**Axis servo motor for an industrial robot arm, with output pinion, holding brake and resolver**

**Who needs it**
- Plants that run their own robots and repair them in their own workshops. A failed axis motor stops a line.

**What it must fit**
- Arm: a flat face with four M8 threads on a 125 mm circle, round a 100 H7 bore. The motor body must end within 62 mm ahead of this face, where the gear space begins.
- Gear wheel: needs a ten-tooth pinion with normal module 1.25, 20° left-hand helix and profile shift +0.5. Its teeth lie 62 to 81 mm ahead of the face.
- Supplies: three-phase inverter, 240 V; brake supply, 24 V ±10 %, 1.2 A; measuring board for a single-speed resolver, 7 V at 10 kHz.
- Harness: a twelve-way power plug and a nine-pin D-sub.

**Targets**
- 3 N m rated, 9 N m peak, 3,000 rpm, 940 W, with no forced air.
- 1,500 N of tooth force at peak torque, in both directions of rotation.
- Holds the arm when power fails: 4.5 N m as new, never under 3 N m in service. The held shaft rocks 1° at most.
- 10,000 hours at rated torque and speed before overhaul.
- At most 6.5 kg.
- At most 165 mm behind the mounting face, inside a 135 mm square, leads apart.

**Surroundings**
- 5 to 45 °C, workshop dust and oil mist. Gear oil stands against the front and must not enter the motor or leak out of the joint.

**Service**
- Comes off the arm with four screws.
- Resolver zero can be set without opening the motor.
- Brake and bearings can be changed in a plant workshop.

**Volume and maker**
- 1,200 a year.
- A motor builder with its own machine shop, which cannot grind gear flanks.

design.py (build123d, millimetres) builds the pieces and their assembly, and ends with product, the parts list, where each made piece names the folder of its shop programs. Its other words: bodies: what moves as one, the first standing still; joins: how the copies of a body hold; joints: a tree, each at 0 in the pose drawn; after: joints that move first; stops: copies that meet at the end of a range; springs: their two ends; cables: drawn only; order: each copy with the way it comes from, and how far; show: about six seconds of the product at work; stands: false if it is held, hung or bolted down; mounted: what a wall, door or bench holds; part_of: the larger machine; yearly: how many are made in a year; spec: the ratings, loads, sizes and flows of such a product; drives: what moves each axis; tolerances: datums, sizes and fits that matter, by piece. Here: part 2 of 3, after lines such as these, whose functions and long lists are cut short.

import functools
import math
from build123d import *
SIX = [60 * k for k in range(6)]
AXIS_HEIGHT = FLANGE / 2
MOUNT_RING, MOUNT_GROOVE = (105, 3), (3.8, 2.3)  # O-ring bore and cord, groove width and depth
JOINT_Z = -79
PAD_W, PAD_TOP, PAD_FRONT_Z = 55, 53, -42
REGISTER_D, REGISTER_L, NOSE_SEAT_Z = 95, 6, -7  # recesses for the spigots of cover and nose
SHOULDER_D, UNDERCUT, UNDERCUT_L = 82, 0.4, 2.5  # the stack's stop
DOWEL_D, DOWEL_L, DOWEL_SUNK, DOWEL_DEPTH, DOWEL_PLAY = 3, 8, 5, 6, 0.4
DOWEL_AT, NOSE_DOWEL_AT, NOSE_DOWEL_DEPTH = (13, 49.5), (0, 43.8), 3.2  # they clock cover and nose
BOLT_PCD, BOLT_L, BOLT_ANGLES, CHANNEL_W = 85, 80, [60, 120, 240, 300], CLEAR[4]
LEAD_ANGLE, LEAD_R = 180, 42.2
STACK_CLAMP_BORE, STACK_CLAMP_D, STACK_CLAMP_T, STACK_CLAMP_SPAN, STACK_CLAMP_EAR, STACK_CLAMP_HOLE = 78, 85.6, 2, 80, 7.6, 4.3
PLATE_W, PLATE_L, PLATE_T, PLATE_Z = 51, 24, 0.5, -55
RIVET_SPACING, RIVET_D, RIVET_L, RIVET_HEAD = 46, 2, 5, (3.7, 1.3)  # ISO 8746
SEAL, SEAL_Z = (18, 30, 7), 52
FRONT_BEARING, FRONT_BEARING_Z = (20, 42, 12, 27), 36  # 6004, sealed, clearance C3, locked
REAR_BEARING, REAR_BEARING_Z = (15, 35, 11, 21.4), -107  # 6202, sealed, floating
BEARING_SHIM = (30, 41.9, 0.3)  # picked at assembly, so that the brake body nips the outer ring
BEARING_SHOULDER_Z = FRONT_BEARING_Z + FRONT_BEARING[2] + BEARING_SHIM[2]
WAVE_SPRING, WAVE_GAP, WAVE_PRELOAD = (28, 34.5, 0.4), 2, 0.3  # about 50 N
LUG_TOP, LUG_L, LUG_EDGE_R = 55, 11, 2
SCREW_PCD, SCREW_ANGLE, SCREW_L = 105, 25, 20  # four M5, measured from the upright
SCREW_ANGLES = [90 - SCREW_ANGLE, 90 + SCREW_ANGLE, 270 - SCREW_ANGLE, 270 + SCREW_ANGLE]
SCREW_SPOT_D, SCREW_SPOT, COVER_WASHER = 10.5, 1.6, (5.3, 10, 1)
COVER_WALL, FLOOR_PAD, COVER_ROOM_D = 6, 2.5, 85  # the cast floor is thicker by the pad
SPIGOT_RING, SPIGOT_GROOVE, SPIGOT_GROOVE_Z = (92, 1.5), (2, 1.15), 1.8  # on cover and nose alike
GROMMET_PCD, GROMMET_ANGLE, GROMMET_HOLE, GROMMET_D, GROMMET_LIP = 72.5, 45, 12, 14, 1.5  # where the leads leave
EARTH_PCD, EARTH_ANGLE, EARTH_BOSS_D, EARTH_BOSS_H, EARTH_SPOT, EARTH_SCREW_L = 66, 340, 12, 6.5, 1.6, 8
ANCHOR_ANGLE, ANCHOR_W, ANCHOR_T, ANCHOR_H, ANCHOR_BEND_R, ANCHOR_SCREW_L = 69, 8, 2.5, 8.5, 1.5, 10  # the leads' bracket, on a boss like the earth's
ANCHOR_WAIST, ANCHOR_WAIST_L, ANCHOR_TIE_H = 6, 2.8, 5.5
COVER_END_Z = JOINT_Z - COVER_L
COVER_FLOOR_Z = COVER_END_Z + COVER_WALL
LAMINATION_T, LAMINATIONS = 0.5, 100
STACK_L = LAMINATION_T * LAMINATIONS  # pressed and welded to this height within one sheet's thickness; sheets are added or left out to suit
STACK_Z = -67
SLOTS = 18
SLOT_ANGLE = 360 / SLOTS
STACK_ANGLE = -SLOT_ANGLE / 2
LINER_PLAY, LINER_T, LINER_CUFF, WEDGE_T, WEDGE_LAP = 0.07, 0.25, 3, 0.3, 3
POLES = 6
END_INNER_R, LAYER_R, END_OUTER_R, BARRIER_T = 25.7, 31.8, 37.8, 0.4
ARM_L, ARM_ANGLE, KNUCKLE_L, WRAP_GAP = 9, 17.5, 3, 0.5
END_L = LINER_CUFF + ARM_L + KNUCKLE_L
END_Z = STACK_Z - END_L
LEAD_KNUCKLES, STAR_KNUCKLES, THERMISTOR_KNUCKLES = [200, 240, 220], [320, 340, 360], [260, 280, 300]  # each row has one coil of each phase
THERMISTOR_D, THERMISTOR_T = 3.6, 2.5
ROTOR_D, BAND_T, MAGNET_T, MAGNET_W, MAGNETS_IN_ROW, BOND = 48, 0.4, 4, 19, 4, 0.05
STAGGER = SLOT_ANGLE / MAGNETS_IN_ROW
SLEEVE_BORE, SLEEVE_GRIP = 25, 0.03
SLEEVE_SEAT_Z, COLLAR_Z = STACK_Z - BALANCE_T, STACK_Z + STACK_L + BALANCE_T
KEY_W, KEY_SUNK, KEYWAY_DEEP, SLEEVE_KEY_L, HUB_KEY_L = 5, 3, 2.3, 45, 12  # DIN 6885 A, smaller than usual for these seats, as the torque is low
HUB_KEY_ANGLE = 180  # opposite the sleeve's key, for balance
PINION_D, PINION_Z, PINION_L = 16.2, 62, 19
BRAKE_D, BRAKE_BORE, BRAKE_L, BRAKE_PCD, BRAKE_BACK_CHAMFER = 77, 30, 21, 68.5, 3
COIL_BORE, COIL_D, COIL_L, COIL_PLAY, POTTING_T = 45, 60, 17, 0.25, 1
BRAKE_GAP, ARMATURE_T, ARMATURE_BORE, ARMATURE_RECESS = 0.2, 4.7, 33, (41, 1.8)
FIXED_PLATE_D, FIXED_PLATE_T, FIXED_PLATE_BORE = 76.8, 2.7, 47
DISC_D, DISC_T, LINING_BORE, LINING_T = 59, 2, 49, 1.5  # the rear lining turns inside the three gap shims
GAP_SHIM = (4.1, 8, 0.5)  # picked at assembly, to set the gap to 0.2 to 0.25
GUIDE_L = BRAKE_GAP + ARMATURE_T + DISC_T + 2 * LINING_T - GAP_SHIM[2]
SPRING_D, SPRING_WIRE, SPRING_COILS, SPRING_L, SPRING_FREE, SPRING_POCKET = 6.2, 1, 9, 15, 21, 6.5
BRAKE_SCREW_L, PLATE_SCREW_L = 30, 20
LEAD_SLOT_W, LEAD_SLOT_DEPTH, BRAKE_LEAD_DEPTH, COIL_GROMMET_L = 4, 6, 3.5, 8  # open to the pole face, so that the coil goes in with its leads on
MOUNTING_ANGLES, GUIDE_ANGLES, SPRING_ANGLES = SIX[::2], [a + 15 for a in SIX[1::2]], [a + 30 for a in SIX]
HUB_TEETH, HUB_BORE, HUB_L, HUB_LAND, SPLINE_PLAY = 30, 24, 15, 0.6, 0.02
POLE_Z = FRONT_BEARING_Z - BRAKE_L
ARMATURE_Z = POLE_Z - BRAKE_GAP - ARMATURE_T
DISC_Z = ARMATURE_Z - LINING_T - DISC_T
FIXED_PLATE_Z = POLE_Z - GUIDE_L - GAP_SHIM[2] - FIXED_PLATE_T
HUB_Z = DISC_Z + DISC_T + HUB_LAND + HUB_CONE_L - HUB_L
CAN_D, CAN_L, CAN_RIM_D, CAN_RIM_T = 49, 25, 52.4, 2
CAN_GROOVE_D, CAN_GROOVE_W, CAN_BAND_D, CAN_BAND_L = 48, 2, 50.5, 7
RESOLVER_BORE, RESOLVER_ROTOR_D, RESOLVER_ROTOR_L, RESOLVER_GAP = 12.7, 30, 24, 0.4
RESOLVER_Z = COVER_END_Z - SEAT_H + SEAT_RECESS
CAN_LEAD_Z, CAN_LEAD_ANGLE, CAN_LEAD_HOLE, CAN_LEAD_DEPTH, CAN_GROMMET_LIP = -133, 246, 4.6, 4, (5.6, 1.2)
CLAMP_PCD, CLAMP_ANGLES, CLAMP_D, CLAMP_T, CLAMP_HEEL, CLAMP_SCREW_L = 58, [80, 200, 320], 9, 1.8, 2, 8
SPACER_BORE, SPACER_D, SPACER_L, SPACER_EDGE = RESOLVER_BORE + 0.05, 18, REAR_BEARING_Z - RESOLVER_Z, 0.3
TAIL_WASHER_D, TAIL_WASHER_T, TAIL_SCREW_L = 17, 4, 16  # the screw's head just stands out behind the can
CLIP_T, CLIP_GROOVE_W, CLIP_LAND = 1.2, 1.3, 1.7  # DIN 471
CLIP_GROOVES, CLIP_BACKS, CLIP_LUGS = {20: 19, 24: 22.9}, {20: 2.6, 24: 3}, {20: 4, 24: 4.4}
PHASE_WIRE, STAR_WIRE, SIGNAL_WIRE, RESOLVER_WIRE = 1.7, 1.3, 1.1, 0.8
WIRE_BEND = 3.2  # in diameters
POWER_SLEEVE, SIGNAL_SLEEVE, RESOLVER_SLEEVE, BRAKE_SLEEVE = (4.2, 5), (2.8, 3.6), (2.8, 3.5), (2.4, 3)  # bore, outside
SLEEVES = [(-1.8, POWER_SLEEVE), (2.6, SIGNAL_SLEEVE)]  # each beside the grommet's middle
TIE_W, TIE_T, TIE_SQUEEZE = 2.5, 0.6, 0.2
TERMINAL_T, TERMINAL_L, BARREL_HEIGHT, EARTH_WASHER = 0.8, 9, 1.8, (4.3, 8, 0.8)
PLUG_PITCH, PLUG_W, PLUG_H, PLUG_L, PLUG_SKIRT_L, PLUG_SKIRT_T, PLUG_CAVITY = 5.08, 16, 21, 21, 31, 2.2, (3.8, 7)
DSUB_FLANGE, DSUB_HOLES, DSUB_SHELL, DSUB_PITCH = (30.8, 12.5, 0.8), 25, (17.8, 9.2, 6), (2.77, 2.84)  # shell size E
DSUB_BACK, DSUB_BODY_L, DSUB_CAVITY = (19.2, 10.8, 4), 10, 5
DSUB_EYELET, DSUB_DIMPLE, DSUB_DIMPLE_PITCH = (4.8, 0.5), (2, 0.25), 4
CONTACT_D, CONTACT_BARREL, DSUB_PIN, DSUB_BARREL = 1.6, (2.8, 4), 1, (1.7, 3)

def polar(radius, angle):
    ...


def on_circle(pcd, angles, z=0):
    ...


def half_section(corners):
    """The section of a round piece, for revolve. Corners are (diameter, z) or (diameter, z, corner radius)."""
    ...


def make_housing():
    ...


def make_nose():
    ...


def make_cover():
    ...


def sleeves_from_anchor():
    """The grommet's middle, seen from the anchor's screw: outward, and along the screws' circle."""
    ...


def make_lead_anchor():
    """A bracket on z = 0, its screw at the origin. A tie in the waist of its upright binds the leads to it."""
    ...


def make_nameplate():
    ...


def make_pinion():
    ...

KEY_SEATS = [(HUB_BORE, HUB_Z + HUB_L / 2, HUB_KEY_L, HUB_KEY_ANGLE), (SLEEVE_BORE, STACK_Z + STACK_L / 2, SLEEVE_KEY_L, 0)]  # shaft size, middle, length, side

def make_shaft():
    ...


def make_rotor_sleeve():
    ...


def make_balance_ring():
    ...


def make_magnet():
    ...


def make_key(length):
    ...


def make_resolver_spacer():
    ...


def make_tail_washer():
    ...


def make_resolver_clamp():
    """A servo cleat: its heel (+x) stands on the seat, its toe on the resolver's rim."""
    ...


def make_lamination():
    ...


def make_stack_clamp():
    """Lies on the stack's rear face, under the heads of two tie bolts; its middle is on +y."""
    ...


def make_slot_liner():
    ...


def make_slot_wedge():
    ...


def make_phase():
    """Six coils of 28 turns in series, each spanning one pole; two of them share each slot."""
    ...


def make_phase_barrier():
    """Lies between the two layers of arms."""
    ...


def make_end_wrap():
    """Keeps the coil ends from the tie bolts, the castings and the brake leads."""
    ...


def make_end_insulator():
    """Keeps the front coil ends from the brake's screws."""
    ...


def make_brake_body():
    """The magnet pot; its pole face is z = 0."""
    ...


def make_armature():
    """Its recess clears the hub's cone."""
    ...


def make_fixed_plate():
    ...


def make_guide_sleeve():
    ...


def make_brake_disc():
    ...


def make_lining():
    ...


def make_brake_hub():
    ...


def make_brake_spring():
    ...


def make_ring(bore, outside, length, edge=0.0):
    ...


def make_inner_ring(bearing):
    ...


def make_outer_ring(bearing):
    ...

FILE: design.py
@functools.cache
def make_screw(kind, size, length):
    """ISO 4762 cap and ISO 7380 button screws; the head bears on z = 0."""
    head, high, key = {("cap", 4): (7, 4, 3), ("cap", 5): (8.5, 5, 4), ("button", 3): (5.7, 1.65, 2), ("button", 4): (7.6, 2.2, 2.5), ("button", 5): (9.5, 2.75, 3)}[kind, size]
    crown = {"cap": [(size, 0), (head, 0), (head, 0.9 * high), (head - 0.2 * high, high)],
             "button": [(size, 0), (head, 0), (head, 0.15 * high), (0.85 * head, 0.6 * high), (0.55 * head, high)]}[kind]
    with BuildPart() as screw:
        revolve(half_section([(0, -length), (0.76 * size, -length), (size, 0.12 * size - length), *crown, (0, high)]), Axis.Z)
        with BuildSketch(Plane.XY.offset(high)):
            RegularPolygon(key / 2, 6, major_radius=False)
        extrude(amount=-0.6 * high, mode=Mode.SUBTRACT)
    return screw.part


def make_pin(d, length):
    with BuildPart() as pin:
        revolve(half_section([(0, 0), (d - 0.6, 0), (d, 0.3), (d, length - 0.3), (d - 0.6, length), (0, length)]), Axis.Z)
    return pin.part


def make_rivet():
    head, high = RIVET_HEAD
    with BuildPart() as rivet:
        revolve(half_section([(0, -RIVET_L), (RIVET_D - 0.4, -RIVET_L), (RIVET_D + 0.06, 0.6 - RIVET_L), (RIVET_D + 0.06, 0), (head, 0), (head, high, high - 0.1), (0, high)]), Axis.Z)
    return rivet.part


def make_o_ring(ring):
    with BuildPart() as o_ring:
        Torus(sum(ring) / 2, ring[1] / 2)
    return o_ring.part


def make_shaft_seal():
    """Its open side and spring-loaded lip (+z) face the gear oil."""
    bore, outside, width = SEAL
    with BuildPart() as seal:
        revolve(half_section([(bore + 0.6, 0), (outside - 0.8, 0), (outside + 0.2, 1), (outside + 0.2, width), (outside - 3, width), (outside - 3, 1.6), (bore + 3.6, 1.6),
                              (bore + 2.8, 4), (bore + 4.4, 4.6), (bore + 4.4, 6.4), (bore + 1.2, 6.4), (bore - 0.5, 5.4), (bore + 1.2, 3.4)]), Axis.Z)
    return seal.part


def make_circlip(size):
    bore, back, lug = CLIP_GROOVES[size], CLIP_BACKS[size], CLIP_LUGS[size]
    with BuildPart() as clip:
        with BuildSketch():
            with Locations((0.5, 0)):
                Circle(bore / 2 + back - 0.5)
            lugs = on_circle(bore + lug - 0.2, [180 - 14, 180 + 14])
            with Locations(*lugs):
                Circle(lug / 2 + 0.1)
            with Locations(*lugs):
                Circle(1, mode=Mode.SUBTRACT)
            Circle(bore / 2, mode=Mode.SUBTRACT)
            Rectangle(bore, 1.4, align=(Align.MAX, Align.CENTER), mode=Mode.SUBTRACT)
        extrude(amount=CLIP_T)
    return clip.part


def make_wave_spring():
    # Three waves, 3 high when free, drawn only a little higher than the gap that they are squeezed into
    bore, outside, thick = WAVE_SPRING
    rise = (WAVE_GAP + WAVE_PRELOAD - thick) / 2
    rim = lambda d, first: Edge.make_spline([(*polar(d / 2, a), rise * (1 - math.cos(math.radians(3 * a)))) for a in range(first, first + 181, 10)],
                                            [(*polar(1, a + 90), 0) for a in (first, first + 180)])
    with BuildPart() as spring:
        add([Solid.extrude(Face.make_surface_from_curves(rim(bore, a), rim(outside, a)), (0, 0, thick)) for a in (0, 180)])
    return spring.part


def make_resolver_stator():
    """The can; its rim stands on z = 0 and the rest lies behind."""
    groove_end, bore = -CAN_RIM_T - CAN_GROOVE_W, RESOLVER_ROTOR_D + 2 * RESOLVER_GAP
    with BuildPart() as can:
        revolve(half_section([(bore, 0), (CAN_RIM_D - 0.6, 0), (CAN_RIM_D, -0.3), (CAN_RIM_D, -CAN_RIM_T), (CAN_GROOVE_D, -CAN_RIM_T), (CAN_GROOVE_D, groove_end), (CAN_BAND_D, groove_end),
                              (CAN_BAND_D, -CAN_BAND_L), (CAN_D, -CAN_BAND_L), (CAN_D, -CAN_L, 0.8), (CAN_D - 5, -CAN_L), (CAN_D - 5, 1 - CAN_L), (bore, 1 - CAN_L)]), Axis.Z)
        with BuildSketch(Plane.YZ.rotated((0, 0, CAN_LEAD_ANGLE)).offset(CAN_D / 2 - CAN_LEAD_DEPTH)):
            with Locations((0, CAN_LEAD_Z - RESOLVER_Z)):
                Circle(CAN_LEAD_HOLE / 2)
        extrude(amount=CAN_LEAD_DEPTH + 1, mode=Mode.SUBTRACT)
    return can.part


def make_resolver_grommet():
    """Lines the hole in the can's side; its lip lies on z = 0."""
    (lip, high), hole, bore = CAN_GROMMET_LIP, CAN_LEAD_HOLE + 0.2, RESOLVER_SLEEVE[1] - 0.1
    with BuildPart() as grommet:
        revolve(half_section([(bore, 1 - CAN_LEAD_DEPTH), (hole, 1 - CAN_LEAD_DEPTH), (hole, 0), (lip, 0), (lip, high, 0.6), (bore, high)]), Axis.Z)
    return grommet.part


def make_resolver_rotor():
    with BuildPart() as rotor:
        revolve(half_section([(RESOLVER_BORE, 0), (SPACER_D, 0), (SPACER_D, -2), (RESOLVER_ROTOR_D, -2), (RESOLVER_ROTOR_D, -9), (RESOLVER_ROTOR_D - 6, -9), (RESOLVER_ROTOR_D - 6, -13),
                              (RESOLVER_ROTOR_D, -13), (RESOLVER_ROTOR_D, 1 - RESOLVER_ROTOR_L), (SPACER_D, 1 - RESOLVER_ROTOR_L), (SPACER_D, -RESOLVER_ROTOR_L), (RESOLVER_BORE, -RESOLVER_ROTOR_L)]), Axis.Z)
    return rotor.part


def make_thermistor():
    with BuildPart() as bead:
        revolve(half_section([(0, 0), (THERMISTOR_D, 0), (THERMISTOR_D, -THERMISTOR_T, 1), (0, -THERMISTOR_T)]), Axis.Z)
    return bead.part


def make_ring_terminal():
    """Its crimp barrel points along +y."""
    with BuildPart() as terminal:
        with BuildSketch():
            Circle(4)
            Rectangle(3.4, TERMINAL_L, align=(Align.CENTER, Align.MIN))
            Circle(4.3 / 2, mode=Mode.SUBTRACT)
        extrude(amount=TERMINAL_T)
        with BuildSketch(Plane.XZ.offset(-TERMINAL_L)):
            with Locations((0, BARREL_HEIGHT)):
                Circle(1.6)
                Circle(PHASE_WIRE / 2, mode=Mode.SUBTRACT)
        extrude(amount=4)
    return terminal.part


def make_grommet():
    """For two leads; its inner lip lies on z = 0."""
    lip, wall, hole = GROMMET_LIP, COVER_WALL, GROMMET_HOLE + 0.3
    with BuildPart() as grommet:
        revolve(half_section([(0, lip), (GROMMET_HOLE - 0.5, lip), (GROMMET_D - 0.5, 0), (hole, 0), (hole, -wall), (GROMMET_D, -wall), (GROMMET_D, -wall - lip, 1), (0, -wall - lip)]), Axis.Z)
        for offset, sleeve in SLEEVES:
            with Locations((offset, 0, 0)):
                Hole(sleeve[1] / 2 - 0.05)
    return grommet.part


def make_coil_grommet():
    """Closes the pot's slot round the brake leads, and dams the potting; it lies on +x, on the slot's floor."""
    with BuildPart() as grommet:
        with BuildSketch(Plane.YZ.offset(COIL_D / 2 + COIL_PLAY)):
            Rectangle(LEAD_SLOT_W + 0.2, LEAD_SLOT_DEPTH - 0.4, align=(Align.CENTER, Align.MAX))
            with Locations((0, BRAKE_LEAD_DEPTH - LEAD_SLOT_DEPTH)):
                Circle(BRAKE_SLEEVE[1] / 2 - 0.05, mode=Mode.SUBTRACT)
        extrude(amount=COIL_GROMMET_L)
    return grommet.part


def make_cable_tie(anchored=False):
    """Drawn tight round the two sleeves, which it squeezes onto their wires, and round the anchor's waist."""
    back, middle = POWER_SLEEVE[1] / 2 + ANCHOR_T, -sleeves_from_anchor()[0]
    with BuildPart() as tie:
        with BuildSketch():
            for grow, mode in ((TIE_T, Mode.ADD), (0, Mode.SUBTRACT)):
                with BuildSketch(mode=mode):
                    with BuildLine():
                        for offset, sleeve in SLEEVES:
                            CenterArc((offset, 0), sleeve[1] / 2 - TIE_SQUEEZE + grow, 0, 360)
                        for side in (-1, 1) if anchored else ():
                            CenterArc((middle + side * ANCHOR_WAIST / 2, back - 0.1), 0.1 + grow, 0, 360)
                    make_hull()
            with Locations((0, TIE_SQUEEZE - POWER_SLEEVE[1] / 2)):
                Rectangle(3, 2.2, align=(Align.CENTER, Align.MAX))
        extrude(amount=TIE_W / 2, both=True)
    return tie.part


# Two pitches or more, 8.5 mm of air, part every phase from the brake and thermistor ways
PLUG_WAYS = {"U": (0, 1.5), "V": (1, 0.5), "W": (1, 1.5), "earth": (1, -0.5), "brake +": (-1, -1.5), "brake -": (0, -1.5), "PTC 1": (-1, -0.5), "PTC 2": (1, -1.5)}
DSUB_WAYS = [(-k, 0.5) for k in range(3)] + [(0.5 - k, -0.5) for k in range(3)]  # pins 3 to 1 and 8 to 6


def make_power_plug():
    """Twelve ways; the wires enter at z = 0. Skirts and guide tabs key it and shield the pins, and two latches hold it."""
    cavity, depth = PLUG_CAVITY
    with BuildPart() as plug:
        Box(PLUG_W, PLUG_H, PLUG_L, align=(Align.CENTER, Align.CENTER, Align.MIN))
        with BuildSketch(Plane.YZ.offset(-PLUG_W / 2 - 1.1)):
            Polygon((PLUG_H / 2, 5), (PLUG_H / 2, PLUG_SKIRT_L), (PLUG_H / 2 - 5, PLUG_SKIRT_L), (PLUG_H / 2 - 8, PLUG_SKIRT_L - 3), (-PLUG_H / 2, PLUG_SKIRT_L - 3),
                    (-PLUG_H / 2, -3), (3 - PLUG_H / 2, -3), (5 - PLUG_H / 2, 5), align=None)
        extrude(amount=PLUG_SKIRT_T, dir=(1, 0, 0))
        with Locations((PLUG_W / 2, 0, 5)):
            Box(PLUG_SKIRT_T, PLUG_H, PLUG_SKIRT_L - 5, align=(Align.CENTER, Align.CENTER, Align.MIN))
        with Locations(*[(0, side * (PLUG_H / 2 - 0.7), PLUG_L) for side in (-1, 1)]):
            Box(PLUG_SKIRT_T, 1.4, PLUG_SKIRT_L + 1 - PLUG_L, align=(Align.CENTER, Align.CENTER, Align.MIN))
        with BuildSketch(Plane.YZ):
            with BuildSketch(Plane.XY):
                y = PLUG_H / 2
                Polygon((y, 10), (y + 1.6, 10), (y + 1.6, 2), (y + 3, 2), (y + 3, 19), (y + 1.6, 19), (y + 1.6, 13), (y, 13), align=None)
            mirror(about=Plane.YZ)
        extrude(amount=4, both=True)
        with BuildSketch(Plane.XZ.offset(-PLUG_H / 2)):
            x = -PLUG_W / 2 - 1
            Polygon((x, 23), (x - 1.6, 23), (x - 1.9, 7), (x - 1.1, 7), (x - 0.9, 20), (x, 20), align=None)
        extrude(amount=6, dir=(0, -1, 0))
        with GridLocations(PLUG_PITCH, PLUG_PITCH, 3, 4):
            Cylinder(cavity / 2, 2 * depth, mode=Mode.SUBTRACT)
            Cylinder(CONTACT_D / 2, 2 * PLUG_L, mode=Mode.SUBTRACT)
    return plug.part


def make_contact(d, barrel, barrel_l, length):
    """A crimp pin: the barrel from z = 0 back, the pin forward."""
    with BuildPart() as contact:
        revolve(half_section([(0, -barrel_l), (barrel, -barrel_l), (barrel, 0), (d, 0), (d, length, 0.45 * d), (0, length)]), Axis.Z)
    return contact.part


def d_outline(width, height, z):
    with BuildSketch(Plane.XY.offset(z)) as outline:
        Trapezoid(width + 0.8, height, 80, rotation=180)
        fillet(outline.vertices(), 0.28 * height)
    return outline.sketch


def make_dsub_shell():
    (width, height, length), (back_w, back_h, back_l), thick = DSUB_SHELL, DSUB_BACK, DSUB_FLANGE[2]
    with BuildPart() as shell:
        with BuildSketch():
            RectangleRounded(*DSUB_FLANGE[:2], 1.2)
            with GridLocations(DSUB_HOLES, 0, 2, 1):
                Circle(3.1 / 2, mode=Mode.SUBTRACT)
        extrude(amount=-thick)
        with BuildSketch():
            with GridLocations(DSUB_HOLES, 0, 2, 1):
                Circle(DSUB_EYELET[0] / 2)
                Circle(3.1 / 2, mode=Mode.SUBTRACT)
        extrude(amount=DSUB_EYELET[1])
        extrude(d_outline(width, height, 0), amount=length, dir=(0, 0, 1))
        extrude(d_outline(back_w, back_h, 0), amount=back_l, dir=(0, 0, -1))
        with Locations(*[(k * DSUB_DIMPLE_PITCH, side * height / 2, length / 2) for k in (-1, 0, 1) for side in (-1, 1)]):
            Cylinder(DSUB_DIMPLE[0] / 2, 2 * DSUB_DIMPLE[1], rotation=(90, 0, 0), mode=Mode.SUBTRACT)
        extrude(d_outline(width - 0.9, height - 0.9, -back_l), amount=back_l + length, dir=(0, 0, 1), mode=Mode.SUBTRACT)
    return shell.part


def dsub_way(column, row, z):
    return column * DSUB_PITCH[0], row * DSUB_PITCH[1], z


def make_dsub_insert():
    with BuildPart() as insert:
        extrude(d_outline(DSUB_SHELL[0] - 0.9, DSUB_SHELL[1] - 0.9, 0), amount=DSUB_BODY_L, dir=(0, 0, -1))
        with Locations(*[dsub_way(k, 0.5, -DSUB_BODY_L) for k in range(-2, 3)], *[dsub_way(k + 0.5, -0.5, -DSUB_BODY_L) for k in range(-2, 2)]):
            Cylinder(1, 2 * DSUB_CAVITY, mode=Mode.SUBTRACT)
            Cylinder(DSUB_PIN / 2, 2 * DSUB_BODY_L, mode=Mode.SUBTRACT)
    return insert.part


# ---------------------------------------------------------------- places and leads

AXIS = Location(Plane(origin=(0, 0, AXIS_HEIGHT), x_dir=(0, 1, 0), z_dir=(1, 0, 0)))
BACK = Vector(-1, 0, 0)
PLUG_LEAN, PLUG_AT, DSUB_TURN, DSUB_AT = 31, (-178, 58), 10, (-187.5, -27.5)
PLUG_HEIGHT = PLUG_SKIRT_L * math.cos(math.radians(PLUG_LEAN)) + (PLUG_W + PLUG_SKIRT_T) / 2 * math.sin(math.radians(PLUG_LEAN))
PLUG = Location((*PLUG_AT, PLUG_HEIGHT), (180, -PLUG_LEAN, 0))
DSUB = Location(Plane(origin=(*DSUB_AT, DSUB_FLANGE[0] / 2), x_dir=(0, 0, 1), z_dir=(*polar(1, 270 - DSUB_TURN), 0)))
POWER_RUN = [(-124, 26, 85), (-132, 28, 84), (-139.5, 31, 80.5), (-147.5, 36, 74.5), (-155.5, 42.5, 66.5)]
RESOLVER_RUN = [(-144, -12, 26.5), (-158, -8, 20), (-172, -3, 13), (-186, 2, 6.5)]
ANCHOR_Z = COVER_FLOOR_Z + EARTH_BOSS_H
MOUTH_Z = ANCHOR_Z + ANCHOR_TIE_H + TIE_W / 2 + 0.5  # where the sleeves begin


def place(z, angle=0, radius=0, flip=False):
    """On the shaft's axis or beside it; flip turns a piece's +z to the rear."""
    return AXIS * Rot(0, 0, angle) * Location((radius, 0, z), (180 * flip, 0, 0))


def spot(z, angle, radius):
    return place(z, angle, radius).position


def at_grommet(z):
    """The two sleeves lie side by side along the anchor's upright."""
    return place(z, GROMMET_ANGLE, GROMMET_PCD / 2) * Rot(0, 0, ANCHOR_ANGLE - GROMMET_ANGLE)


def frames(path, across, count):
    """Planes square to a path, whose x is carried along without twist."""
    planes = []
    for k in range(count + 1):
        way = path.tangent_at(k / count)
        across = (across - way * across.dot(way)).normalized()
        planes.append(Plane(origin=path.position_at(k / count), x_dir=across, z_dir=way))
    return planes


@functools.cache
def power_frames():
    """The two sleeves' common run: straight through the grommet, then hanging toward the plug."""
    straight = [at_grommet(z).position for z in (MOUTH_Z, ANCHOR_Z, COVER_FLOOR_Z, COVER_FLOOR_Z - COVER_WALL / 2, COVER_END_Z, COVER_END_Z - GROMMET_LIP - 1)]
    run = Edge.make_spline([*straight, *POWER_RUN], [BACK, Vector(POWER_RUN[-1]) - Vector(POWER_RUN[-2])])
    return frames(run, Vector(0, *polar(1, ANCHOR_ANGLE)), 20)


@functools.cache
def resolver_frames():
    """Straight out of the can's side, then toward the plug."""
    straight = [spot(CAN_LEAD_Z, CAN_LEAD_ANGLE, CAN_D / 2 + out) for out in (-2.5, -0.5, 1.5)]
    run = Edge.make_spline([*straight, *RESOLVER_RUN], [straight[1] - straight[0], Vector(RESOLVER_RUN[-1]) - Vector(RESOLVER_RUN[-2])])
    return frames(run, Vector(0, *polar(1, CAN_LEAD_ANGLE + 90)), 24)


def brake_way(start):
    """Corners (radius, z) of the brake leads' way: out of the pot's slot, straight through their channel, then in to the rear end wrap."""
    slot, laced = POLE_Z + BRAKE_LEAD_DEPTH, END_OUTER_R + BARRIER_T + BRAKE_SLEEVE[1] / 2 + 0.1  # the lacing cord there is left out
    return [(start, slot), (LEAD_R, slot), (LEAD_R, STACK_Z - 1), (laced, JOINT_Z), (laced, END_Z)]


def make_brake_sleeve():
    """On +x; it begins in the coil's grommet."""
    with BuildPart() as tube:
        with BuildLine(Plane.XZ) as way:
            FilletPolyline(*brake_way(BRAKE_PCD / 2), radius=WIRE_BEND * SIGNAL_WIRE)
        with BuildSketch(Plane(origin=way.line @ 0, z_dir=way.line % 0)):
            Circle(BRAKE_SLEEVE[1] / 2)
            Circle(BRAKE_SLEEVE[0] / 2, mode=Mode.SUBTRACT)
        sweep()
    return tube.part


def strand(planes, x, y=0):
    """Points and directions of something that runs beside a path."""
    return [(p.from_local_coords((x, y, 0)), p.z_dir) for p in planes]


def make_sleeve(planes, offset, sleeve):
    """A soft tube that lies beside a path."""
    stations = [p.shift_origin(p.from_local_coords((offset, 0, 0))) for p in planes]
    walls = [Shell.make_loft([Wire.make_circle(d / 2, p) for p in stations]).face() for d in sleeve]
    ends = [Face(Wire.make_circle(sleeve[1] / 2, p), [Wire.make_circle(sleeve[0] / 2, p)]) for p in (stations[0], stations[-1])]
    with BuildPart() as tube:
        add(Solid(Shell(walls + ends)))
    return tube.part


def bent(corners, radius):
    """Points and directions of a wire laid from corner to corner, with round bends."""
    ways = [(b - a).normalized() for a, b in zip(corners, corners[1:])]
    points = [(corners[0], ways[0])]
    for corner, before, after in zip(corners[1:], ways, ways[1:]):
        half = math.radians(before.get_angle(after)) / 2
        if half > 0.02:
            middle = corner + (after - before).normalized() * radius * (1 / math.cos(half) - 1)
            points += [(corner - before * radius * math.tan(half), before), (middle, (before + after).normalized()), (corner + after * radius * math.tan(half), after)]
    return points + [(corners[-1], ways[-1])]


def cable(d, finish, points):
    return {"d": d, "finish": finish, "through": [["stator", [round(v, 3) for v in p], [round(v, 4) for v in way]] for p, way in points]}


def to_plug(name, d, finish, points, sleeve, place_in_sleeve):
    """A wire from its points inside the motor, through its sleeve and into its way of the power plug."""
    run = sleeve_strand(d, sleeve, place_in_sleeve)
    column, row = PLUG_WAYS[name]
    way = lambda z: (PLUG * Pos(column * PLUG_PITCH, row * PLUG_PITCH, z)).position
    into = way(1) - way(0)
    return cable(d, finish, [*points[:-1], *run, (way(-2), into), (way(PLUG_CAVITY[1] - CONTACT_BARREL[1]), into)])


def sleeve_strand(d, sleeve, place_in_sleeve):
    """Four wires lie in each of the two sleeves."""
    x, y = polar(d / math.sqrt(2), 45 + 90 * place_in_sleeve)
    return strand(power_frames(), SLEEVES[sleeve][0] + x, y)


def round_the_cover(d, corners, start, end, radius, level, sleeve, place_in_sleeve):
    """Points of a wire that runs on from its corners, round the cover's room from one angle to another, and into its sleeve."""
    count = max(round(abs(end - start) / 25), 1)
    mouth = sleeve_strand(d, sleeve, place_in_sleeve)[0][0]
    arc = [spot(level, start + (end - start) * k / count, radius) for k in range(count + 1)]
    return bent([*corners, *arc, Vector(level, mouth.Y, mouth.Z), mouth], WIRE_BEND * d)


def phase_angle(phase):
    return STACK_ANGLE + 2 * SLOT_ANGLE * phase


def phase_lead(name, phase, radius, level, place_in_sleeve):
    angle = LEAD_KNUCKLES[phase]
    points = round_the_cover(PHASE_WIRE, [spot(END_Z, angle, radius)], angle, GROMMET_ANGLE + 30, radius, level, 0, place_in_sleeve)
    return to_plug(name, PHASE_WIRE, "yellow plastic", points, 0, place_in_sleeve)


def link(d, finish, z, start, end):
    """A short bow of wire between two places on the coil ends."""
    level = z - 3.4 * d
    return cable(d, finish, bent([spot(z, start, LAYER_R), spot(level, start, LAYER_R), spot(level, end, LAYER_R), spot(z, end, LAYER_R)], WIRE_BEND * d))


def star_link(k):
    """Joins the tail of one phase to the tail of the next."""
    return link(STAR_WIRE, "white plastic", END_Z, STAR_KNUCKLES[k] + 2, STAR_KNUCKLES[k + 1] - 2)


def earth_lead():
    terminal = place(COVER_FLOOR_Z + EARTH_BOSS_H, EARTH_ANGLE, EARTH_PCD / 2)
    along = lambda y: (terminal * Pos(0, y, BARREL_HEIGHT)).position
    level, rise, mouth = END_Z - 7.6, along(TERMINAL_L + 9), sleeve_strand(PHASE_WIRE, 0, 0)[0][0]
    corners = [along(TERMINAL_L - 3), along(TERMINAL_L + 3), Vector(level, rise.Y, rise.Z), Vector(level, mouth.Y, mouth.Z), mouth]
    return to_plug("earth", PHASE_WIRE, "#9cc41e plastic", bent(corners, WIRE_BEND * PHASE_WIRE), 0, 0)


def brake_lead(name, side, finish, level, place_in_sleeve):
    """Out of the pot's slot, back through its sleeve, and round the cover."""
    corners = [(place(z, LEAD_ANGLE, radius) * Pos(0, side * SIGNAL_WIRE / 2, 0)).position for radius, z in brake_way(COIL_D / 2 - COIL_PLAY - 0.1)]
    turn = Vector(level, corners[-1].Y, corners[-1].Z)
    points = round_the_cover(SIGNAL_WIRE, [*corners[:-1], turn], LEAD_ANGLE - 25, GROMMET_ANGLE + 25, 39.6, level, 1, place_in_sleeve)
    return to_plug(name, SIGNAL_WIRE, finish, points, 1, place_in_sleeve)


def thermistor_link(k):
    return link(SIGNAL_WIRE, "white plastic", END_Z - THERMISTOR_T, THERMISTOR_KNUCKLES[k] + 1.2, THERMISTOR_KNUCKLES[k + 1] - 1.2)


def thermistor_lead(name, k, finish, radius, place_in_sleeve):
    """From the free end of the first or the last thermistor."""
    angle, level = THERMISTOR_KNUCKLES[k] + 1.2 * (k - 1), END_Z - 8.5
    foot = [spot(z, angle, LAYER_R) for z in (END_Z - THERMISTOR_T, level)]
    points = round_the_cover(SIGNAL_WIRE, foot, angle + 20, 360 + GROMMET_ANGLE - 20, radius, level, 1, place_in_sleeve)
    return to_plug(name, SIGNAL_WIRE, finish, points, 1, place_in_sleeve)


def resolver_lead(k, finish):
    run = strand(resolver_frames(), *polar((RESOLVER_SLEEVE[0] - RESOLVER_WIRE) / 2 - 0.15, 60 * k))
    way = lambda z: (DSUB * Pos(dsub_way(*DSUB_WAYS[k], z))).position
    first, last = run[0], run[-1]
    tail = bent([last[0], last[0] + last[1] * 9, way(-DSUB_BODY_L - 6), way(DSUB_CAVITY - DSUB_BODY_L - DSUB_BARREL[1])], WIRE_BEND * RESOLVER_WIRE)
    return cable(RESOLVER_WIRE, finish, [(first[0] - first[1] * 1.5, first[1]), *run, *tail[1:]])


if __name__ == "__main__":
    magnet, lining, rivet, clamp, spring, guide = make_magnet(), make_lining(), make_rivet(), make_resolver_clamp(), make_brake_spring(), make_guide_sleeve()
    power_pin, signal_pin = make_contact(CONTACT_D, *CONTACT_BARREL, PLUG_L - PLUG_CAVITY[1] + 6), make_contact(DSUB_PIN, *DSUB_BARREL, DSUB_BODY_L - DSUB_CAVITY + 5)
    on_pad = lambda x, lift: AXIS * Location((x, PAD_TOP + lift, PLATE_Z), (-90, 0, 0))
    stack_clamp, balance_ring, thermistor, dowel, spigot_ring = make_stack_clamp(), make_balance_ring(), make_thermistor(), make_pin(DOWEL_D + 0.01, DOWEL_L), make_o_ring(SPIGOT_RING)
    lug_z, seat_z, earth_z = JOINT_Z - LUG_L + SCREW_SPOT, RESOLVER_Z - CAN_RIM_T - CLAMP_T, COVER_FLOOR_Z + EARTH_BOSS_H
    bolt_z, tail_z, ring_z = STACK_Z - STACK_CLAMP_T, RESOLVER_Z - RESOLVER_ROTOR_L - TAIL_WASHER_T, SPIGOT_GROOVE_Z + SPIGOT_GROOVE[0] / 2
    assembly = Compound(children=[
        place(0) * make_housing(),  # Housing-1
        place(0) * make_nose(),  # Nose-1
        place(JOINT_Z) * make_cover(),  # Rear cover-1
        AXIS * Pos(*DOWEL_AT, JOINT_Z + DOWEL_SUNK - DOWEL_L) * dowel,  # Cover dowel-1
        AXIS * Pos(*NOSE_DOWEL_AT, NOSE_SEAT_Z - DOWEL_SUNK) * dowel,  # Nose dowel-1
        on_pad(0, 0) * make_nameplate(),  # Nameplate-1
        *[on_pad(side * RIVET_SPACING / 2, PLATE_T) * rivet for side in (-1, 1)],  # Plate rivet
        place(MOUNT_RING[1] / 2 - MOUNT_GROOVE[1]) * make_o_ring(MOUNT_RING),  # Mounting ring-1
        place(-ring_z) * spigot_ring,  # Nose ring-1
        place(JOINT_Z + ring_z) * spigot_ring,  # Cover ring-1
        *[place(bolt_z, a) * stack_clamp for a in (0, 180)],  # Stack clamp
        *[place(bolt_z, a, BOLT_PCD / 2, True) * make_screw("cap", 4, BOLT_L) for a in BOLT_ANGLES],  # Nose bolt
        *[place(lug_z, a, SCREW_PCD / 2, True) * make_ring(*COVER_WASHER) for a in SCREW_ANGLES],  # Cover washer
        *[place(lug_z - COVER_WASHER[2], a, SCREW_PCD / 2, True) * make_screw("cap", 5, SCREW_L) for a in SCREW_ANGLES],  # Cover screw
        *[place(STACK_Z + k * LAMINATION_T, STACK_ANGLE) * make_lamination() for k in range(LAMINATIONS)],  # Lamination
        *[place(STACK_Z, STACK_ANGLE + k * SLOT_ANGLE) * make_slot_liner() for k in range(SLOTS)],  # Slot liner
        *[place(STACK_Z, STACK_ANGLE + k * SLOT_ANGLE) * make_slot_wedge() for k in range(SLOTS)],  # Slot wedge
        place(STACK_Z, phase_angle(0)) * make_phase(),  # Winding U-1
        place(STACK_Z, phase_angle(1)) * make_phase(),  # Winding V-1
        place(STACK_Z, phase_angle(2)) * make_phase(),  # Winding W-1
        *[place(z) * make_phase_barrier() for z in (END_Z + KNUCKLE_L, STACK_Z + STACK_L + LINER_CUFF)],  # Phase barrier
        *[place(z) * make_end_wrap() for z in (END_Z, STACK_Z + STACK_L + WRAP_GAP)],  # End wrap
        place(STACK_Z + STACK_L + END_L) * make_end_insulator(),  # End insulator-1
        *[place(END_Z, a, LAYER_R) * thermistor for a in THERMISTOR_KNUCKLES],  # Thermistor
        place(0) * make_shaft(),  # Shaft-1
        place(PINION_Z) * make_pinion(),  # Pinion-1
        place(KEY_SEATS[0][1], HUB_KEY_ANGLE, HUB_BORE / 2 - KEY_SUNK) * make_key(HUB_KEY_L),  # Hub key-1
        place(KEY_SEATS[1][1], 0, SLEEVE_BORE / 2 - KEY_SUNK) * make_key(SLEEVE_KEY_L),  # Sleeve key-1
        place(STACK_Z) * make_rotor_sleeve(),  # Rotor sleeve-1
        *[place(STACK_Z + BOND + k * STACK_L / MAGNETS_IN_ROW, a + k * STAGGER) * magnet for k in range(MAGNETS_IN_ROW) for a in SIX],  # Magnet
        *[place(z) * balance_ring for z in (STACK_Z + STACK_L, SLEEVE_SEAT_Z)],  # Balance ring
        place(STACK_Z) * make_ring(ROTOR_D - 2 * BAND_T, ROTOR_D, STACK_L),  # Rotor band-1
        place(SEAL_Z) * make_shaft_seal(),  # Shaft seal-1
        place(FRONT_BEARING_Z) * make_outer_ring(FRONT_BEARING),  # Front bearing outer ring-1
        place(FRONT_BEARING_Z) * make_inner_ring(FRONT_BEARING),  # Front bearing inner ring-1
        place(FRONT_BEARING_Z + FRONT_BEARING[2]) * make_circlip(FRONT_BEARING[0]),  # Bearing circlip-1
        place(BEARING_SHOULDER_Z - BEARING_SHIM[2]) * make_ring(*BEARING_SHIM),  # Bearing shim-1

        place(REAR_BEARING_Z) * make_outer_ring(REAR_BEARING),  # Rear bearing outer ring-1
        place(REAR_BEARING_Z) * make_inner_ring(REAR_BEARING),  # Rear bearing inner ring-1
        place(COVER_FLOOR_Z) * make_wave_spring(),  # Wave spring-1
        place(POLE_Z) * make_brake_body(),  # Brake body-1
        place(POLE_Z + POTTING_T) * make_ring(COIL_BORE + 2 * COIL_PLAY, COIL_D - 2 * COIL_PLAY, COIL_L - POTTING_T),  # Brake coil-1
        place(POLE_Z + LEAD_SLOT_DEPTH, LEAD_ANGLE) * make_coil_grommet(),  # Coil grommet-1
        place(POLE_Z + 0.2) * make_ring(COIL_BORE, COIL_D, POTTING_T - 0.2),  # Coil potting-1
        *[place(POLE_Z - BRAKE_GAP, a, BRAKE_PCD / 2) * spring for a in SPRING_ANGLES],  # Brake spring
        *[place(POLE_Z - GUIDE_L, a, BRAKE_PCD / 2) * guide for a in GUIDE_ANGLES],  # Guide sleeve
        *[place(FIXED_PLATE_Z + FIXED_PLATE_T, a, BRAKE_PCD / 2) * make_ring(*GAP_SHIM) for a in GUIDE_ANGLES],  # Gap shim
        place(ARMATURE_Z) * make_armature(),  # Armature-1
        place(DISC_Z, HUB_KEY_ANGLE) * make_brake_disc(),  # Brake disc-1
        *[place(z) * lining for z in (DISC_Z + DISC_T, DISC_Z - LINING_T)],  # Brake lining
        place(FIXED_PLATE_Z) * make_fixed_plate(),  # Fixed plate-1
        *[place(FIXED_PLATE_Z, a, BRAKE_PCD / 2, True) * make_screw("button", 4, PLATE_SCREW_L) for a in GUIDE_ANGLES],  # Plate screw
        *[place(POLE_Z, a, BRAKE_PCD / 2, True) * make_screw("cap", 4, BRAKE_SCREW_L) for a in MOUNTING_ANGLES],  # Brake screw
        place(HUB_Z, HUB_KEY_ANGLE) * make_brake_hub(),  # Brake hub-1
        place(HUB_Z + HUB_L) * make_circlip(HUB_BORE),  # Hub circlip-1
        place(RESOLVER_Z) * make_resolver_spacer(),  # Resolver spacer-1
        place(RESOLVER_Z) * make_resolver_rotor(),  # Resolver rotor-1
        place(tail_z) * make_tail_washer(),  # Tail washer-1
        place(tail_z, flip=True) * make_screw("button", 5, TAIL_SCREW_L),  # Tail screw-1
        place(RESOLVER_Z) * make_resolver_stator(),  # Resolver stator-1
        place(CAN_LEAD_Z, CAN_LEAD_ANGLE, CAN_D / 2) * Rot(0, 90, 0) * make_resolver_grommet(),  # Resolver grommet-1
        *[place(seat_z, a, CLAMP_PCD / 2) * clamp for a in CLAMP_ANGLES],  # Resolver clamp
        *[place(seat_z, a, CLAMP_PCD / 2, True) * make_screw("button", 3, CLAMP_SCREW_L) for a in CLAMP_ANGLES],  # Clamp screw
        place(earth_z, EARTH_ANGLE, EARTH_PCD / 2) * make_ring_terminal(),  # Earth terminal-1
        place(earth_z + TERMINAL_T, EARTH_ANGLE, EARTH_PCD / 2) * make_ring(*EARTH_WASHER),  # Earth washer-1
        place(earth_z + TERMINAL_T + EARTH_WASHER[2], EARTH_ANGLE, EARTH_PCD / 2) * make_screw("cap", 4, EARTH_SCREW_L),  # Earth screw-1
        place(ANCHOR_Z, ANCHOR_ANGLE, EARTH_PCD / 2) * make_lead_anchor(),  # Lead anchor-1
        place(ANCHOR_Z + ANCHOR_T, ANCHOR_ANGLE, EARTH_PCD / 2) * make_screw("cap", 4, ANCHOR_SCREW_L),  # Anchor screw-1
        at_grommet(COVER_FLOOR_Z) * make_grommet(),  # Grommet-1
        Location() * make_sleeve(power_frames(), *SLEEVES[0]),  # Power sleeve-1
        Location() * make_sleeve(power_frames(), *SLEEVES[1]),  # Signal sleeve-1
        Location() * make_sleeve(resolver_frames(), 0, RESOLVER_SLEEVE),  # Resolver sleeve-1
        place(0, LEAD_ANGLE) * make_brake_sleeve(),  # Brake sleeve-1
        at_grommet(ANCHOR_Z + ANCHOR_TIE_H) * make_cable_tie(anchored=True),  # Anchor tie-1
        Location(power_frames()[11]) * make_cable_tie(),  # Cable tie-1
        PLUG * make_power_plug(),  # Power plug-1
        *[PLUG * Pos(column * PLUG_PITCH, row * PLUG_PITCH, PLUG_CAVITY[1]) * power_pin for column, row in PLUG_WAYS.values()],  # Power pin
        DSUB * make_dsub_shell(),  # Signal plug shell-1
        DSUB * make_dsub_insert(),  # Signal plug insert-1
        *[DSUB * Pos(dsub_way(*way, DSUB_CAVITY - DSUB_BODY_L)) * signal_pin for way in DSUB_WAYS],  # Signal pin
    ])


def copies(piece, count):
    return [f"{piece}-{k + 1}" for k in range(count)]


def made(material, finish, folder):
    return {"folder": folder, "material": material, "finish": finish}


def bought(name, material, finish, **more):
    return {"bought": name, "material": material, "finish": finish, **more}


def from_rear(*names, travel=60):
    return {"put": list(names), "from": [-1, 0, 0], "travel": travel}


def from_front(*names, travel=60):
    return {"put": list(names), "from": [1, 0, 0], "travel": travel}


def from_side(name, angle, travel=20):
    return {"put": [name], "from": [0, *polar(1, angle)], "travel": travel}


def in_place(how, *names):
    return [{"put": [name], "in_place": how} for name in names]


ORANGE = "#f7690c paint"
RESOLVER = "brushless resolver, size 21, single speed, 7 V 10 kHz"
POWER_PLUG = "plug connector, 12 ways at 5.08, latching, crimp pins 13 A 350 V"
SIGNAL_PLUG = "D-sub plug connector DE-9, male, crimp pins"
WINDING = "motor winding of enamelled copper wire 0.8, class F, 6 x 28 turns, coil ends taped, phase "
laminations, liners, wedges, magnets = copies("Lamination", LAMINATIONS), copies("Slot liner", SLOTS), copies("Slot wedge", SLOTS), copies("Magnet", POLES * MAGNETS_IN_ROW)
windings, thermistors = ["Winding U-1", "Winding V-1", "Winding W-1"], copies("Thermistor", 3)
in_bore = laminations[:-round(UNDERCUT_L / LAMINATION_T)]
armature_face, pocket_floor = POLE_Z - BRAKE_GAP, POLE_Z - BRAKE_GAP + SPRING_L

product = {
    "name": "Robot axis servo motor with pinion, brake and resolver",
    "yearly": 1200,
    "part_of": "industrial robot arm",
    "stands": False,
    "mounted": ["Housing-1"],
    "pieces": {
        # The foundry heat-treats the three castings to T6, which no step says
        "Housing": {**made("aluminium A356", ORANGE, "housing"), "inside": "aluminium"},
        "Nose": made("aluminium A356", "aluminium", "nose"),
        "Rear cover": {**made("aluminium A356", ORANGE, "rear_cover"), "inside": "aluminium"},
        "Nameplate": made("aluminium 5052-H32", "aluminium", "nameplate"),
        "Lamination": made("electrical steel M400-50A", "steel", "lamination"),
        "Shaft": made("alloy steel 42CrMo4", "steel", "shaft"),
        "Pinion": made("case-hardening steel 16MnCr5", "blackened steel", "pinion"),
        "Rotor sleeve": made("structural steel S355", "steel", "rotor_sleeve"),
        "Balance ring": made("brass C360", "brass", "balance_ring"),
        "Stack clamp": made("steel C45", "blackened steel", "stack_clamp"),
        "Lead anchor": made("steel DC01", "zinc steel", "lead_anchor"),
        "Brake body": made("mild steel S235", "zinc steel", "brake_body"),
        "Armature": made("mild steel S235", "steel", "armature"),
        "Fixed plate": made("steel C45", "steel", "fixed_plate"),
        "Guide sleeve": made("stainless steel 303", "stainless steel", "guide_sleeve"),
        "Brake disc": made("steel C45", "steel", "brake_disc"),
        "Brake lining": made("bakelite", "#4a3a2c plastic", "brake_lining"),  # a phenolic friction compound, of a grade that keeps a friction of 0.23 when glazed; the lined disc is ground parallel after bonding, which no step says
        "Brake hub": made("steel C45", "blackened steel", "brake_hub"),
        "Brake spring": made("spring steel", "steel", "brake_spring"),  # set hot, and picked by load: 48 to 50 N at its fitted length
        "Resolver spacer": made("stainless steel 303", "stainless steel", "resolver_spacer"),
        "Tail washer": made("stainless steel 304", "stainless steel", "tail_washer"),
        "Resolver clamp": made("alloy steel 42CrMo4", "zinc steel", "resolver_clamp"),
        "Winding U": bought(WINDING + "U", "copper", "copper", grams=160),
        "Winding V": bought(WINDING + "V", "copper", "copper", grams=160),
        "Winding W": bought(WINDING + "W", "copper", "copper", grams=160),
        "Slot liner": bought("slot liner, creased aramid and polyester laminate 0.25", "PET", "#efe6c8 plastic", grams=0.4, flexible=True),
        "Slot wedge": bought("slot wedge, creased aramid cap 0.3", "PET", "#efe6c8 plastic", grams=0.2, flexible=True),
        "Phase barrier": bought("insulating tape, aramid and polyester 9 x 0.4", "PET", "#efe6c8 plastic", grams=1, flexible=True),
        "End wrap": bought("insulating tape, aramid and polyester 14.5 x 0.4", "PET", "#efe6c8 plastic", grams=1.9, flexible=True),
        "End insulator": bought("insulating ring, aramid and polyester 0.4", "PET", "#efe6c8 plastic", grams=1.3, flexible=True),
        "Thermistor": bought("PTC thermistor, 140 C, sleeved, one of a triplet", "ceramic", "blue plastic", grams=0.08),
        "Magnet": bought("arc magnet Sm2Co17, 19 x 12.4 x 4", "samarium cobalt", "nickel", grams=8.1),
        "Rotor band": bought("aramid roving in epoxy", "aramid", "#c9a227 plastic", grams=4, flexible=True),  # limp while it is wound, rigid once cured
        "Brake coil": bought("brake coil 24 V 23 W, 770 turns of enamelled copper wire 0.335, class H", "copper", "copper", grams=100),
        "Coil potting": bought("epoxy potting resin", "epoxy", "black plastic", grams=1.5),  # it also fills the play round the coil
        "Resolver stator": bought(RESOLVER, "steel", "aluminium", grams=190),
        "Resolver rotor": bought(RESOLVER, "steel", "steel", grams=70),
        "Front bearing outer ring": {"bought": "BEARING 6004"},
        "Front bearing inner ring": {"bought": "BEARING 6004"},
        "Rear bearing outer ring": {"bought": "BEARING 6202"},
        "Rear bearing inner ring": {"bought": "BEARING 6202"},
        "Wave spring": bought("wave spring washer for a 6202 bearing, 28 x 34.5 x 0.4, free height 3", "spring steel", "blackened steel", grams=0.9, flexible=True),
        "Bearing shim": bought("shim ring DIN 988 30 x 42 x 0.3", "steel", "steel", grams=1.6),
        "Gap shim": bought("shim ring DIN 988 4 x 8 x 0.5", "steel", "steel", grams=0.15),
        "Bearing circlip": bought("circlip DIN 471 20 x 1.2", "spring steel", "blackened steel", grams=1.3, flexible=True),
        "Hub circlip": bought("circlip DIN 471 24 x 1.2", "spring steel", "blackened steel", grams=1.8, flexible=True),
        "Hub key": bought(f"parallel key DIN 6885 A 5 x 5 x {HUB_KEY_L}", "steel C45", "steel", grams=2.1),
        "Sleeve key": bought(f"parallel key DIN 6885 A 5 x 5 x {SLEEVE_KEY_L}", "steel C45", "steel", grams=8.6),
        "Cover dowel": {"bought": f"ISO2338 {DOWEL_D}x{DOWEL_L}"},
        "Nose dowel": {"bought": f"ISO2338 {DOWEL_D}x{DOWEL_L}"},
        "Shaft seal": bought("radial shaft seal DIN 3760 A 18 x 30 x 7", "rubber FKM", "#5a3222 rubber", grams=6),
        "Mounting ring": {"bought": "ORING {}x{}".format(*MOUNT_RING), "material": "rubber FKM", "finish": "#b0300c rubber"},
        "Nose ring": {"bought": "ORING {}x{}".format(*SPIGOT_RING), "material": "rubber NBR"},
        "Cover ring": {"bought": "ORING {}x{}".format(*SPIGOT_RING), "material": "rubber NBR"},
        # Every screw but the earth screw is set with anaerobic threadlocker; the threads are drawn without room for it
        "Nose bolt": {"bought": f"ISO4762 M4x{BOLT_L}"},
        "Cover screw": {"bought": f"ISO4762 M5x{SCREW_L}", "finish": ORANGE},
        "Cover washer": {"bought": "ISO7089 M5", "finish": ORANGE},
        "Anchor screw": {"bought": f"ISO4762 M4x{ANCHOR_SCREW_L}"},
        "Plate screw": {"bought": f"ISO7380 M4x{PLATE_SCREW_L}"},
        "Brake screw": {"bought": f"ISO4762 M4x{BRAKE_SCREW_L}"},
        "Tail screw": {"bought": f"ISO7380 M5x{TAIL_SCREW_L}", "finish": "zinc steel"},
        "Clamp screw": {"bought": f"ISO7380 M3x{CLAMP_SCREW_L}", "finish": "zinc steel"},
        "Earth screw": {"bought": f"ISO4762 M4x{EARTH_SCREW_L}"},
        "Earth washer": bought("serrated lock washer DIN 6798 A 4.3", "spring steel", "zinc steel", grams=0.2),
        "Earth terminal": bought("ring terminal M4 for 1 mm2, earth", "copper", "tin", grams=0.7),
        "Plate rivet": bought("round head grooved pin ISO 8746 2 x 5", "steel", "zinc steel", grams=0.2),
        "Grommet": bought("grommet for two leads, hole 12, wall 6", "rubber NBR", "black rubber", grams=1),
        "Coil grommet": bought("slot grommet, 4 x 5.6, 8 long", "silicone", "black rubber", grams=0.2),
        "Resolver grommet": bought("sleeve grommet, hole 4.6", "silicone", "black rubber", grams=0.1),
        # A drop of silicone closes the mouths of the two sleeves round their wires; it is left out
        "Power sleeve": bought("insulating sleeve, silicone on glass braid, 4.2 bore", "silicone", "#d2661e rubber", grams=0.6),
        "Signal sleeve": bought("insulating sleeve, silicone on glass braid, 2.8 bore", "silicone", "#9a4a38 rubber", grams=0.4),
        "Resolver sleeve": bought("insulating sleeve, silicone, 2.8 bore", "silicone", "#f0d020 rubber", grams=0.3),
        "Brake sleeve": bought("insulating sleeve, silicone on glass braid, 2.4 bore, 4 kV", "silicone", "#efe6c8 rubber", grams=0.4),
        "Anchor tie": bought("cable tie 2.5, heat stabilised, as strain relief clamp", "PA6", "black plastic", grams=0.08, flexible=True),
        "Cable tie": bought("cable tie 2.5", "PA6", "#dd9a6a plastic", grams=0.06, flexible=True),
        "Power plug": bought(POWER_PLUG, "PA6 V0", "black plastic", grams=7),
        "Power pin": bought(POWER_PLUG, "brass", "brass", grams=0.4),
        "Signal plug shell": bought(SIGNAL_PLUG, "steel", "nickel", grams=4),
        "Signal plug insert": bought(SIGNAL_PLUG, "PBT-GF30 V0", "black plastic", grams=1.6),
        "Signal pin": bought(SIGNAL_PLUG, "brass", "gold", grams=0.1),
    },
    "bodies": {
        "stator": ["Housing-1"],
        # The lined disc also floats along its spline by half the brake's gap
        "rotor": ["Shaft-1", "Pinion-1", "Hub key-1", "Sleeve key-1", "Rotor sleeve-1", *copies("Balance ring", 2), *magnets, "Rotor band-1", "Front bearing inner ring-1", "Rear bearing inner ring-1",
                  "Bearing circlip-1", "Brake hub-1", "Hub circlip-1", "Brake disc-1", *copies("Brake lining", 2), "Resolver spacer-1", "Resolver rotor-1", "Tail washer-1", "Tail screw-1"],
        "armature": ["Armature-1"],
    },
    "joins": [
        *[[a, b, "weld"] for a, b in zip(laminations, laminations[1:])],  # six TIG seams in the shallow notches
        *[[name, "Housing-1", "press"] for name in in_bore],  # shrunk in; the tie bolts hold the stack when heat eases this grip
        *[[name, laminations[LAMINATIONS // 2], "glue"] for name in liners],  # varnish bonds all iron, insulation and wire; only some pairs are named
        *[[name, windings[-k % 3], "glue"] for row in (liners, wedges) for k, name in enumerate(row)],
        *[[name, windings[1], "glue"] for name in [*copies("Phase barrier", 2), *copies("End wrap", 2), "End insulator-1"]],
        *[[name, windings[-k % 3], "glue"] for k, name in enumerate(thermistors)],
        *[[name, "Shaft-1", "press"] for name in ["Pinion-1", "Rotor sleeve-1", *copies("Balance ring", 2)]],
        *[[name, other, "glue"] for name in magnets for other in ("Rotor sleeve-1", "Rotor band-1")],
        ["Front bearing inner ring-1", "Shaft-1", "press"], ["Rear bearing inner ring-1", "Shaft-1", "press"],
        ["Bearing circlip-1", "Shaft-1", "snap"], ["Hub circlip-1", "Shaft-1", "snap"],
        *[[name, "Brake disc-1", "glue"] for name in copies("Brake lining", 2)],
        ["Brake coil-1", "Brake body-1", "glue"], ["Coil potting-1", "Brake coil-1", "glue"], ["Coil grommet-1", "Brake body-1", "glue"], ["Brake sleeve-1", "Coil grommet-1", "press"],
        ["Cover dowel-1", "Housing-1", "press"], ["Nose dowel-1", "Housing-1", "press"], ["Shaft seal-1", "Nose-1", "press"], ["Grommet-1", "Rear cover-1", "press"],
        ["Mounting ring-1", "Housing-1", "press"],  # it only clings to its groove's inner wall until the flange is bolted down
        ["Power sleeve-1", "Grommet-1", "press"], ["Signal sleeve-1", "Grommet-1", "press"], ["Resolver grommet-1", "Resolver stator-1", "press"], ["Resolver sleeve-1", "Resolver grommet-1", "press"],
        *[[name, sleeve, "tie"] for name in ("Anchor tie-1", "Cable tie-1") for sleeve in ("Power sleeve-1", "Signal sleeve-1")], ["Anchor tie-1", "Lead anchor-1", "tie"],
        *[[name, "Housing-1", "press"] for name in copies("Plate rivet", 2)],
    ],
    "joints": [
        {"name": "brake", "type": "slide", "on": "stator", "moves": "armature", "at": [ARMATURE_Z, 0, AXIS_HEIGHT], "axis": [1, 0, 0], "range": [0, BRAKE_GAP]},
        {"name": "shaft", "type": "hinge", "on": "stator", "moves": "rotor", "at": [FRONT_BEARING_Z, 0, AXIS_HEIGHT], "axis": [1, 0, 0], "after": {"brake": BRAKE_GAP}},
    ],
    "stops": [{"joint": "brake", "at": 0, "between": ["Armature-1", "Brake lining-1"]}, {"joint": "brake", "at": BRAKE_GAP, "between": ["Armature-1", "Brake body-1"]}],
    "springs": [{"copy": name, "from": ["armature", list(spot(armature_face, a, BRAKE_PCD / 2))], "to": ["stator", list(spot(pocket_floor, a, BRAKE_PCD / 2))]}
                for name, a in zip(copies("Brake spring", 6), SPRING_ANGLES)],
    # Motor: 168 turns a phase in 0.8 mWb a pole give 0.82 N m an ampere and 148 V at 3000 rpm; 3 N m take 3.7 A, 9 N m take 11 A.
    # Brake: six springs of 48 N on two faces at 27.1 mm hold 5.5 N m at a friction of 0.35, and 3.6 N m on glazed linings at 0.23.
    # At 21.6 V and 140 C the coil's 455 ampere-turns pull 645 N across the new gap and 325 N across twice that gap, against 290 N; at 100 C it opens up to 0.48.
    "drives": [
        {"joint": "shaft", "by": ["Winding U-1", "Magnet-1"], "rated": 3, "peak": 9, "speed": 18000, "brake": True},
    ],
    # Supplies, all from the robot's cabinet, which holds the fuses, and whose stop circuit opens the drive contactors and the brake supply:
    #   inverter, 3 x 240 V, 3.7 A (11 A peak) -> power plug -> three yellow wires of 1 mm2 -> windings U, V, W, joined in star; earth wire -> its own screw in the cover
    #   brake relay, 24 V, 1 A -> power plug -> red and blue wires, sleeved through their channel -> brake coil
    #   temperature input, 2.5 V, 1 mA -> power plug -> white and black wires -> three thermistors in series, one on each phase
    #   measuring board, 7 V at 10 kHz, 50 mA -> D-sub -> excitation pair; the sine and cosine pairs return to its converter
    "cables": [
        phase_lead("U", 0, 30, END_Z - 7.6, 2), phase_lead("V", 1, 35.6, END_Z - 7.6, 3), phase_lead("W", 2, 32.8, END_Z - 5.6, 1), star_link(0), star_link(1), earth_lead(),
        brake_lead("brake +", -1, "red plastic", END_Z - 7.6, 0), brake_lead("brake -", 1, "blue plastic", END_Z - 9, 2),
        thermistor_lead("PTC 1", 0, "white plastic", 39.6, 3), thermistor_link(0), thermistor_link(1), thermistor_lead("PTC 2", 2, "black plastic", 38, 1),
        *[resolver_lead(k, f"{colour} plastic") for k, colour in enumerate(["red", "black", "yellow", "blue", "white", "yellow"])],
    ],
    "order": [
        {"put": ["Housing-1"]},
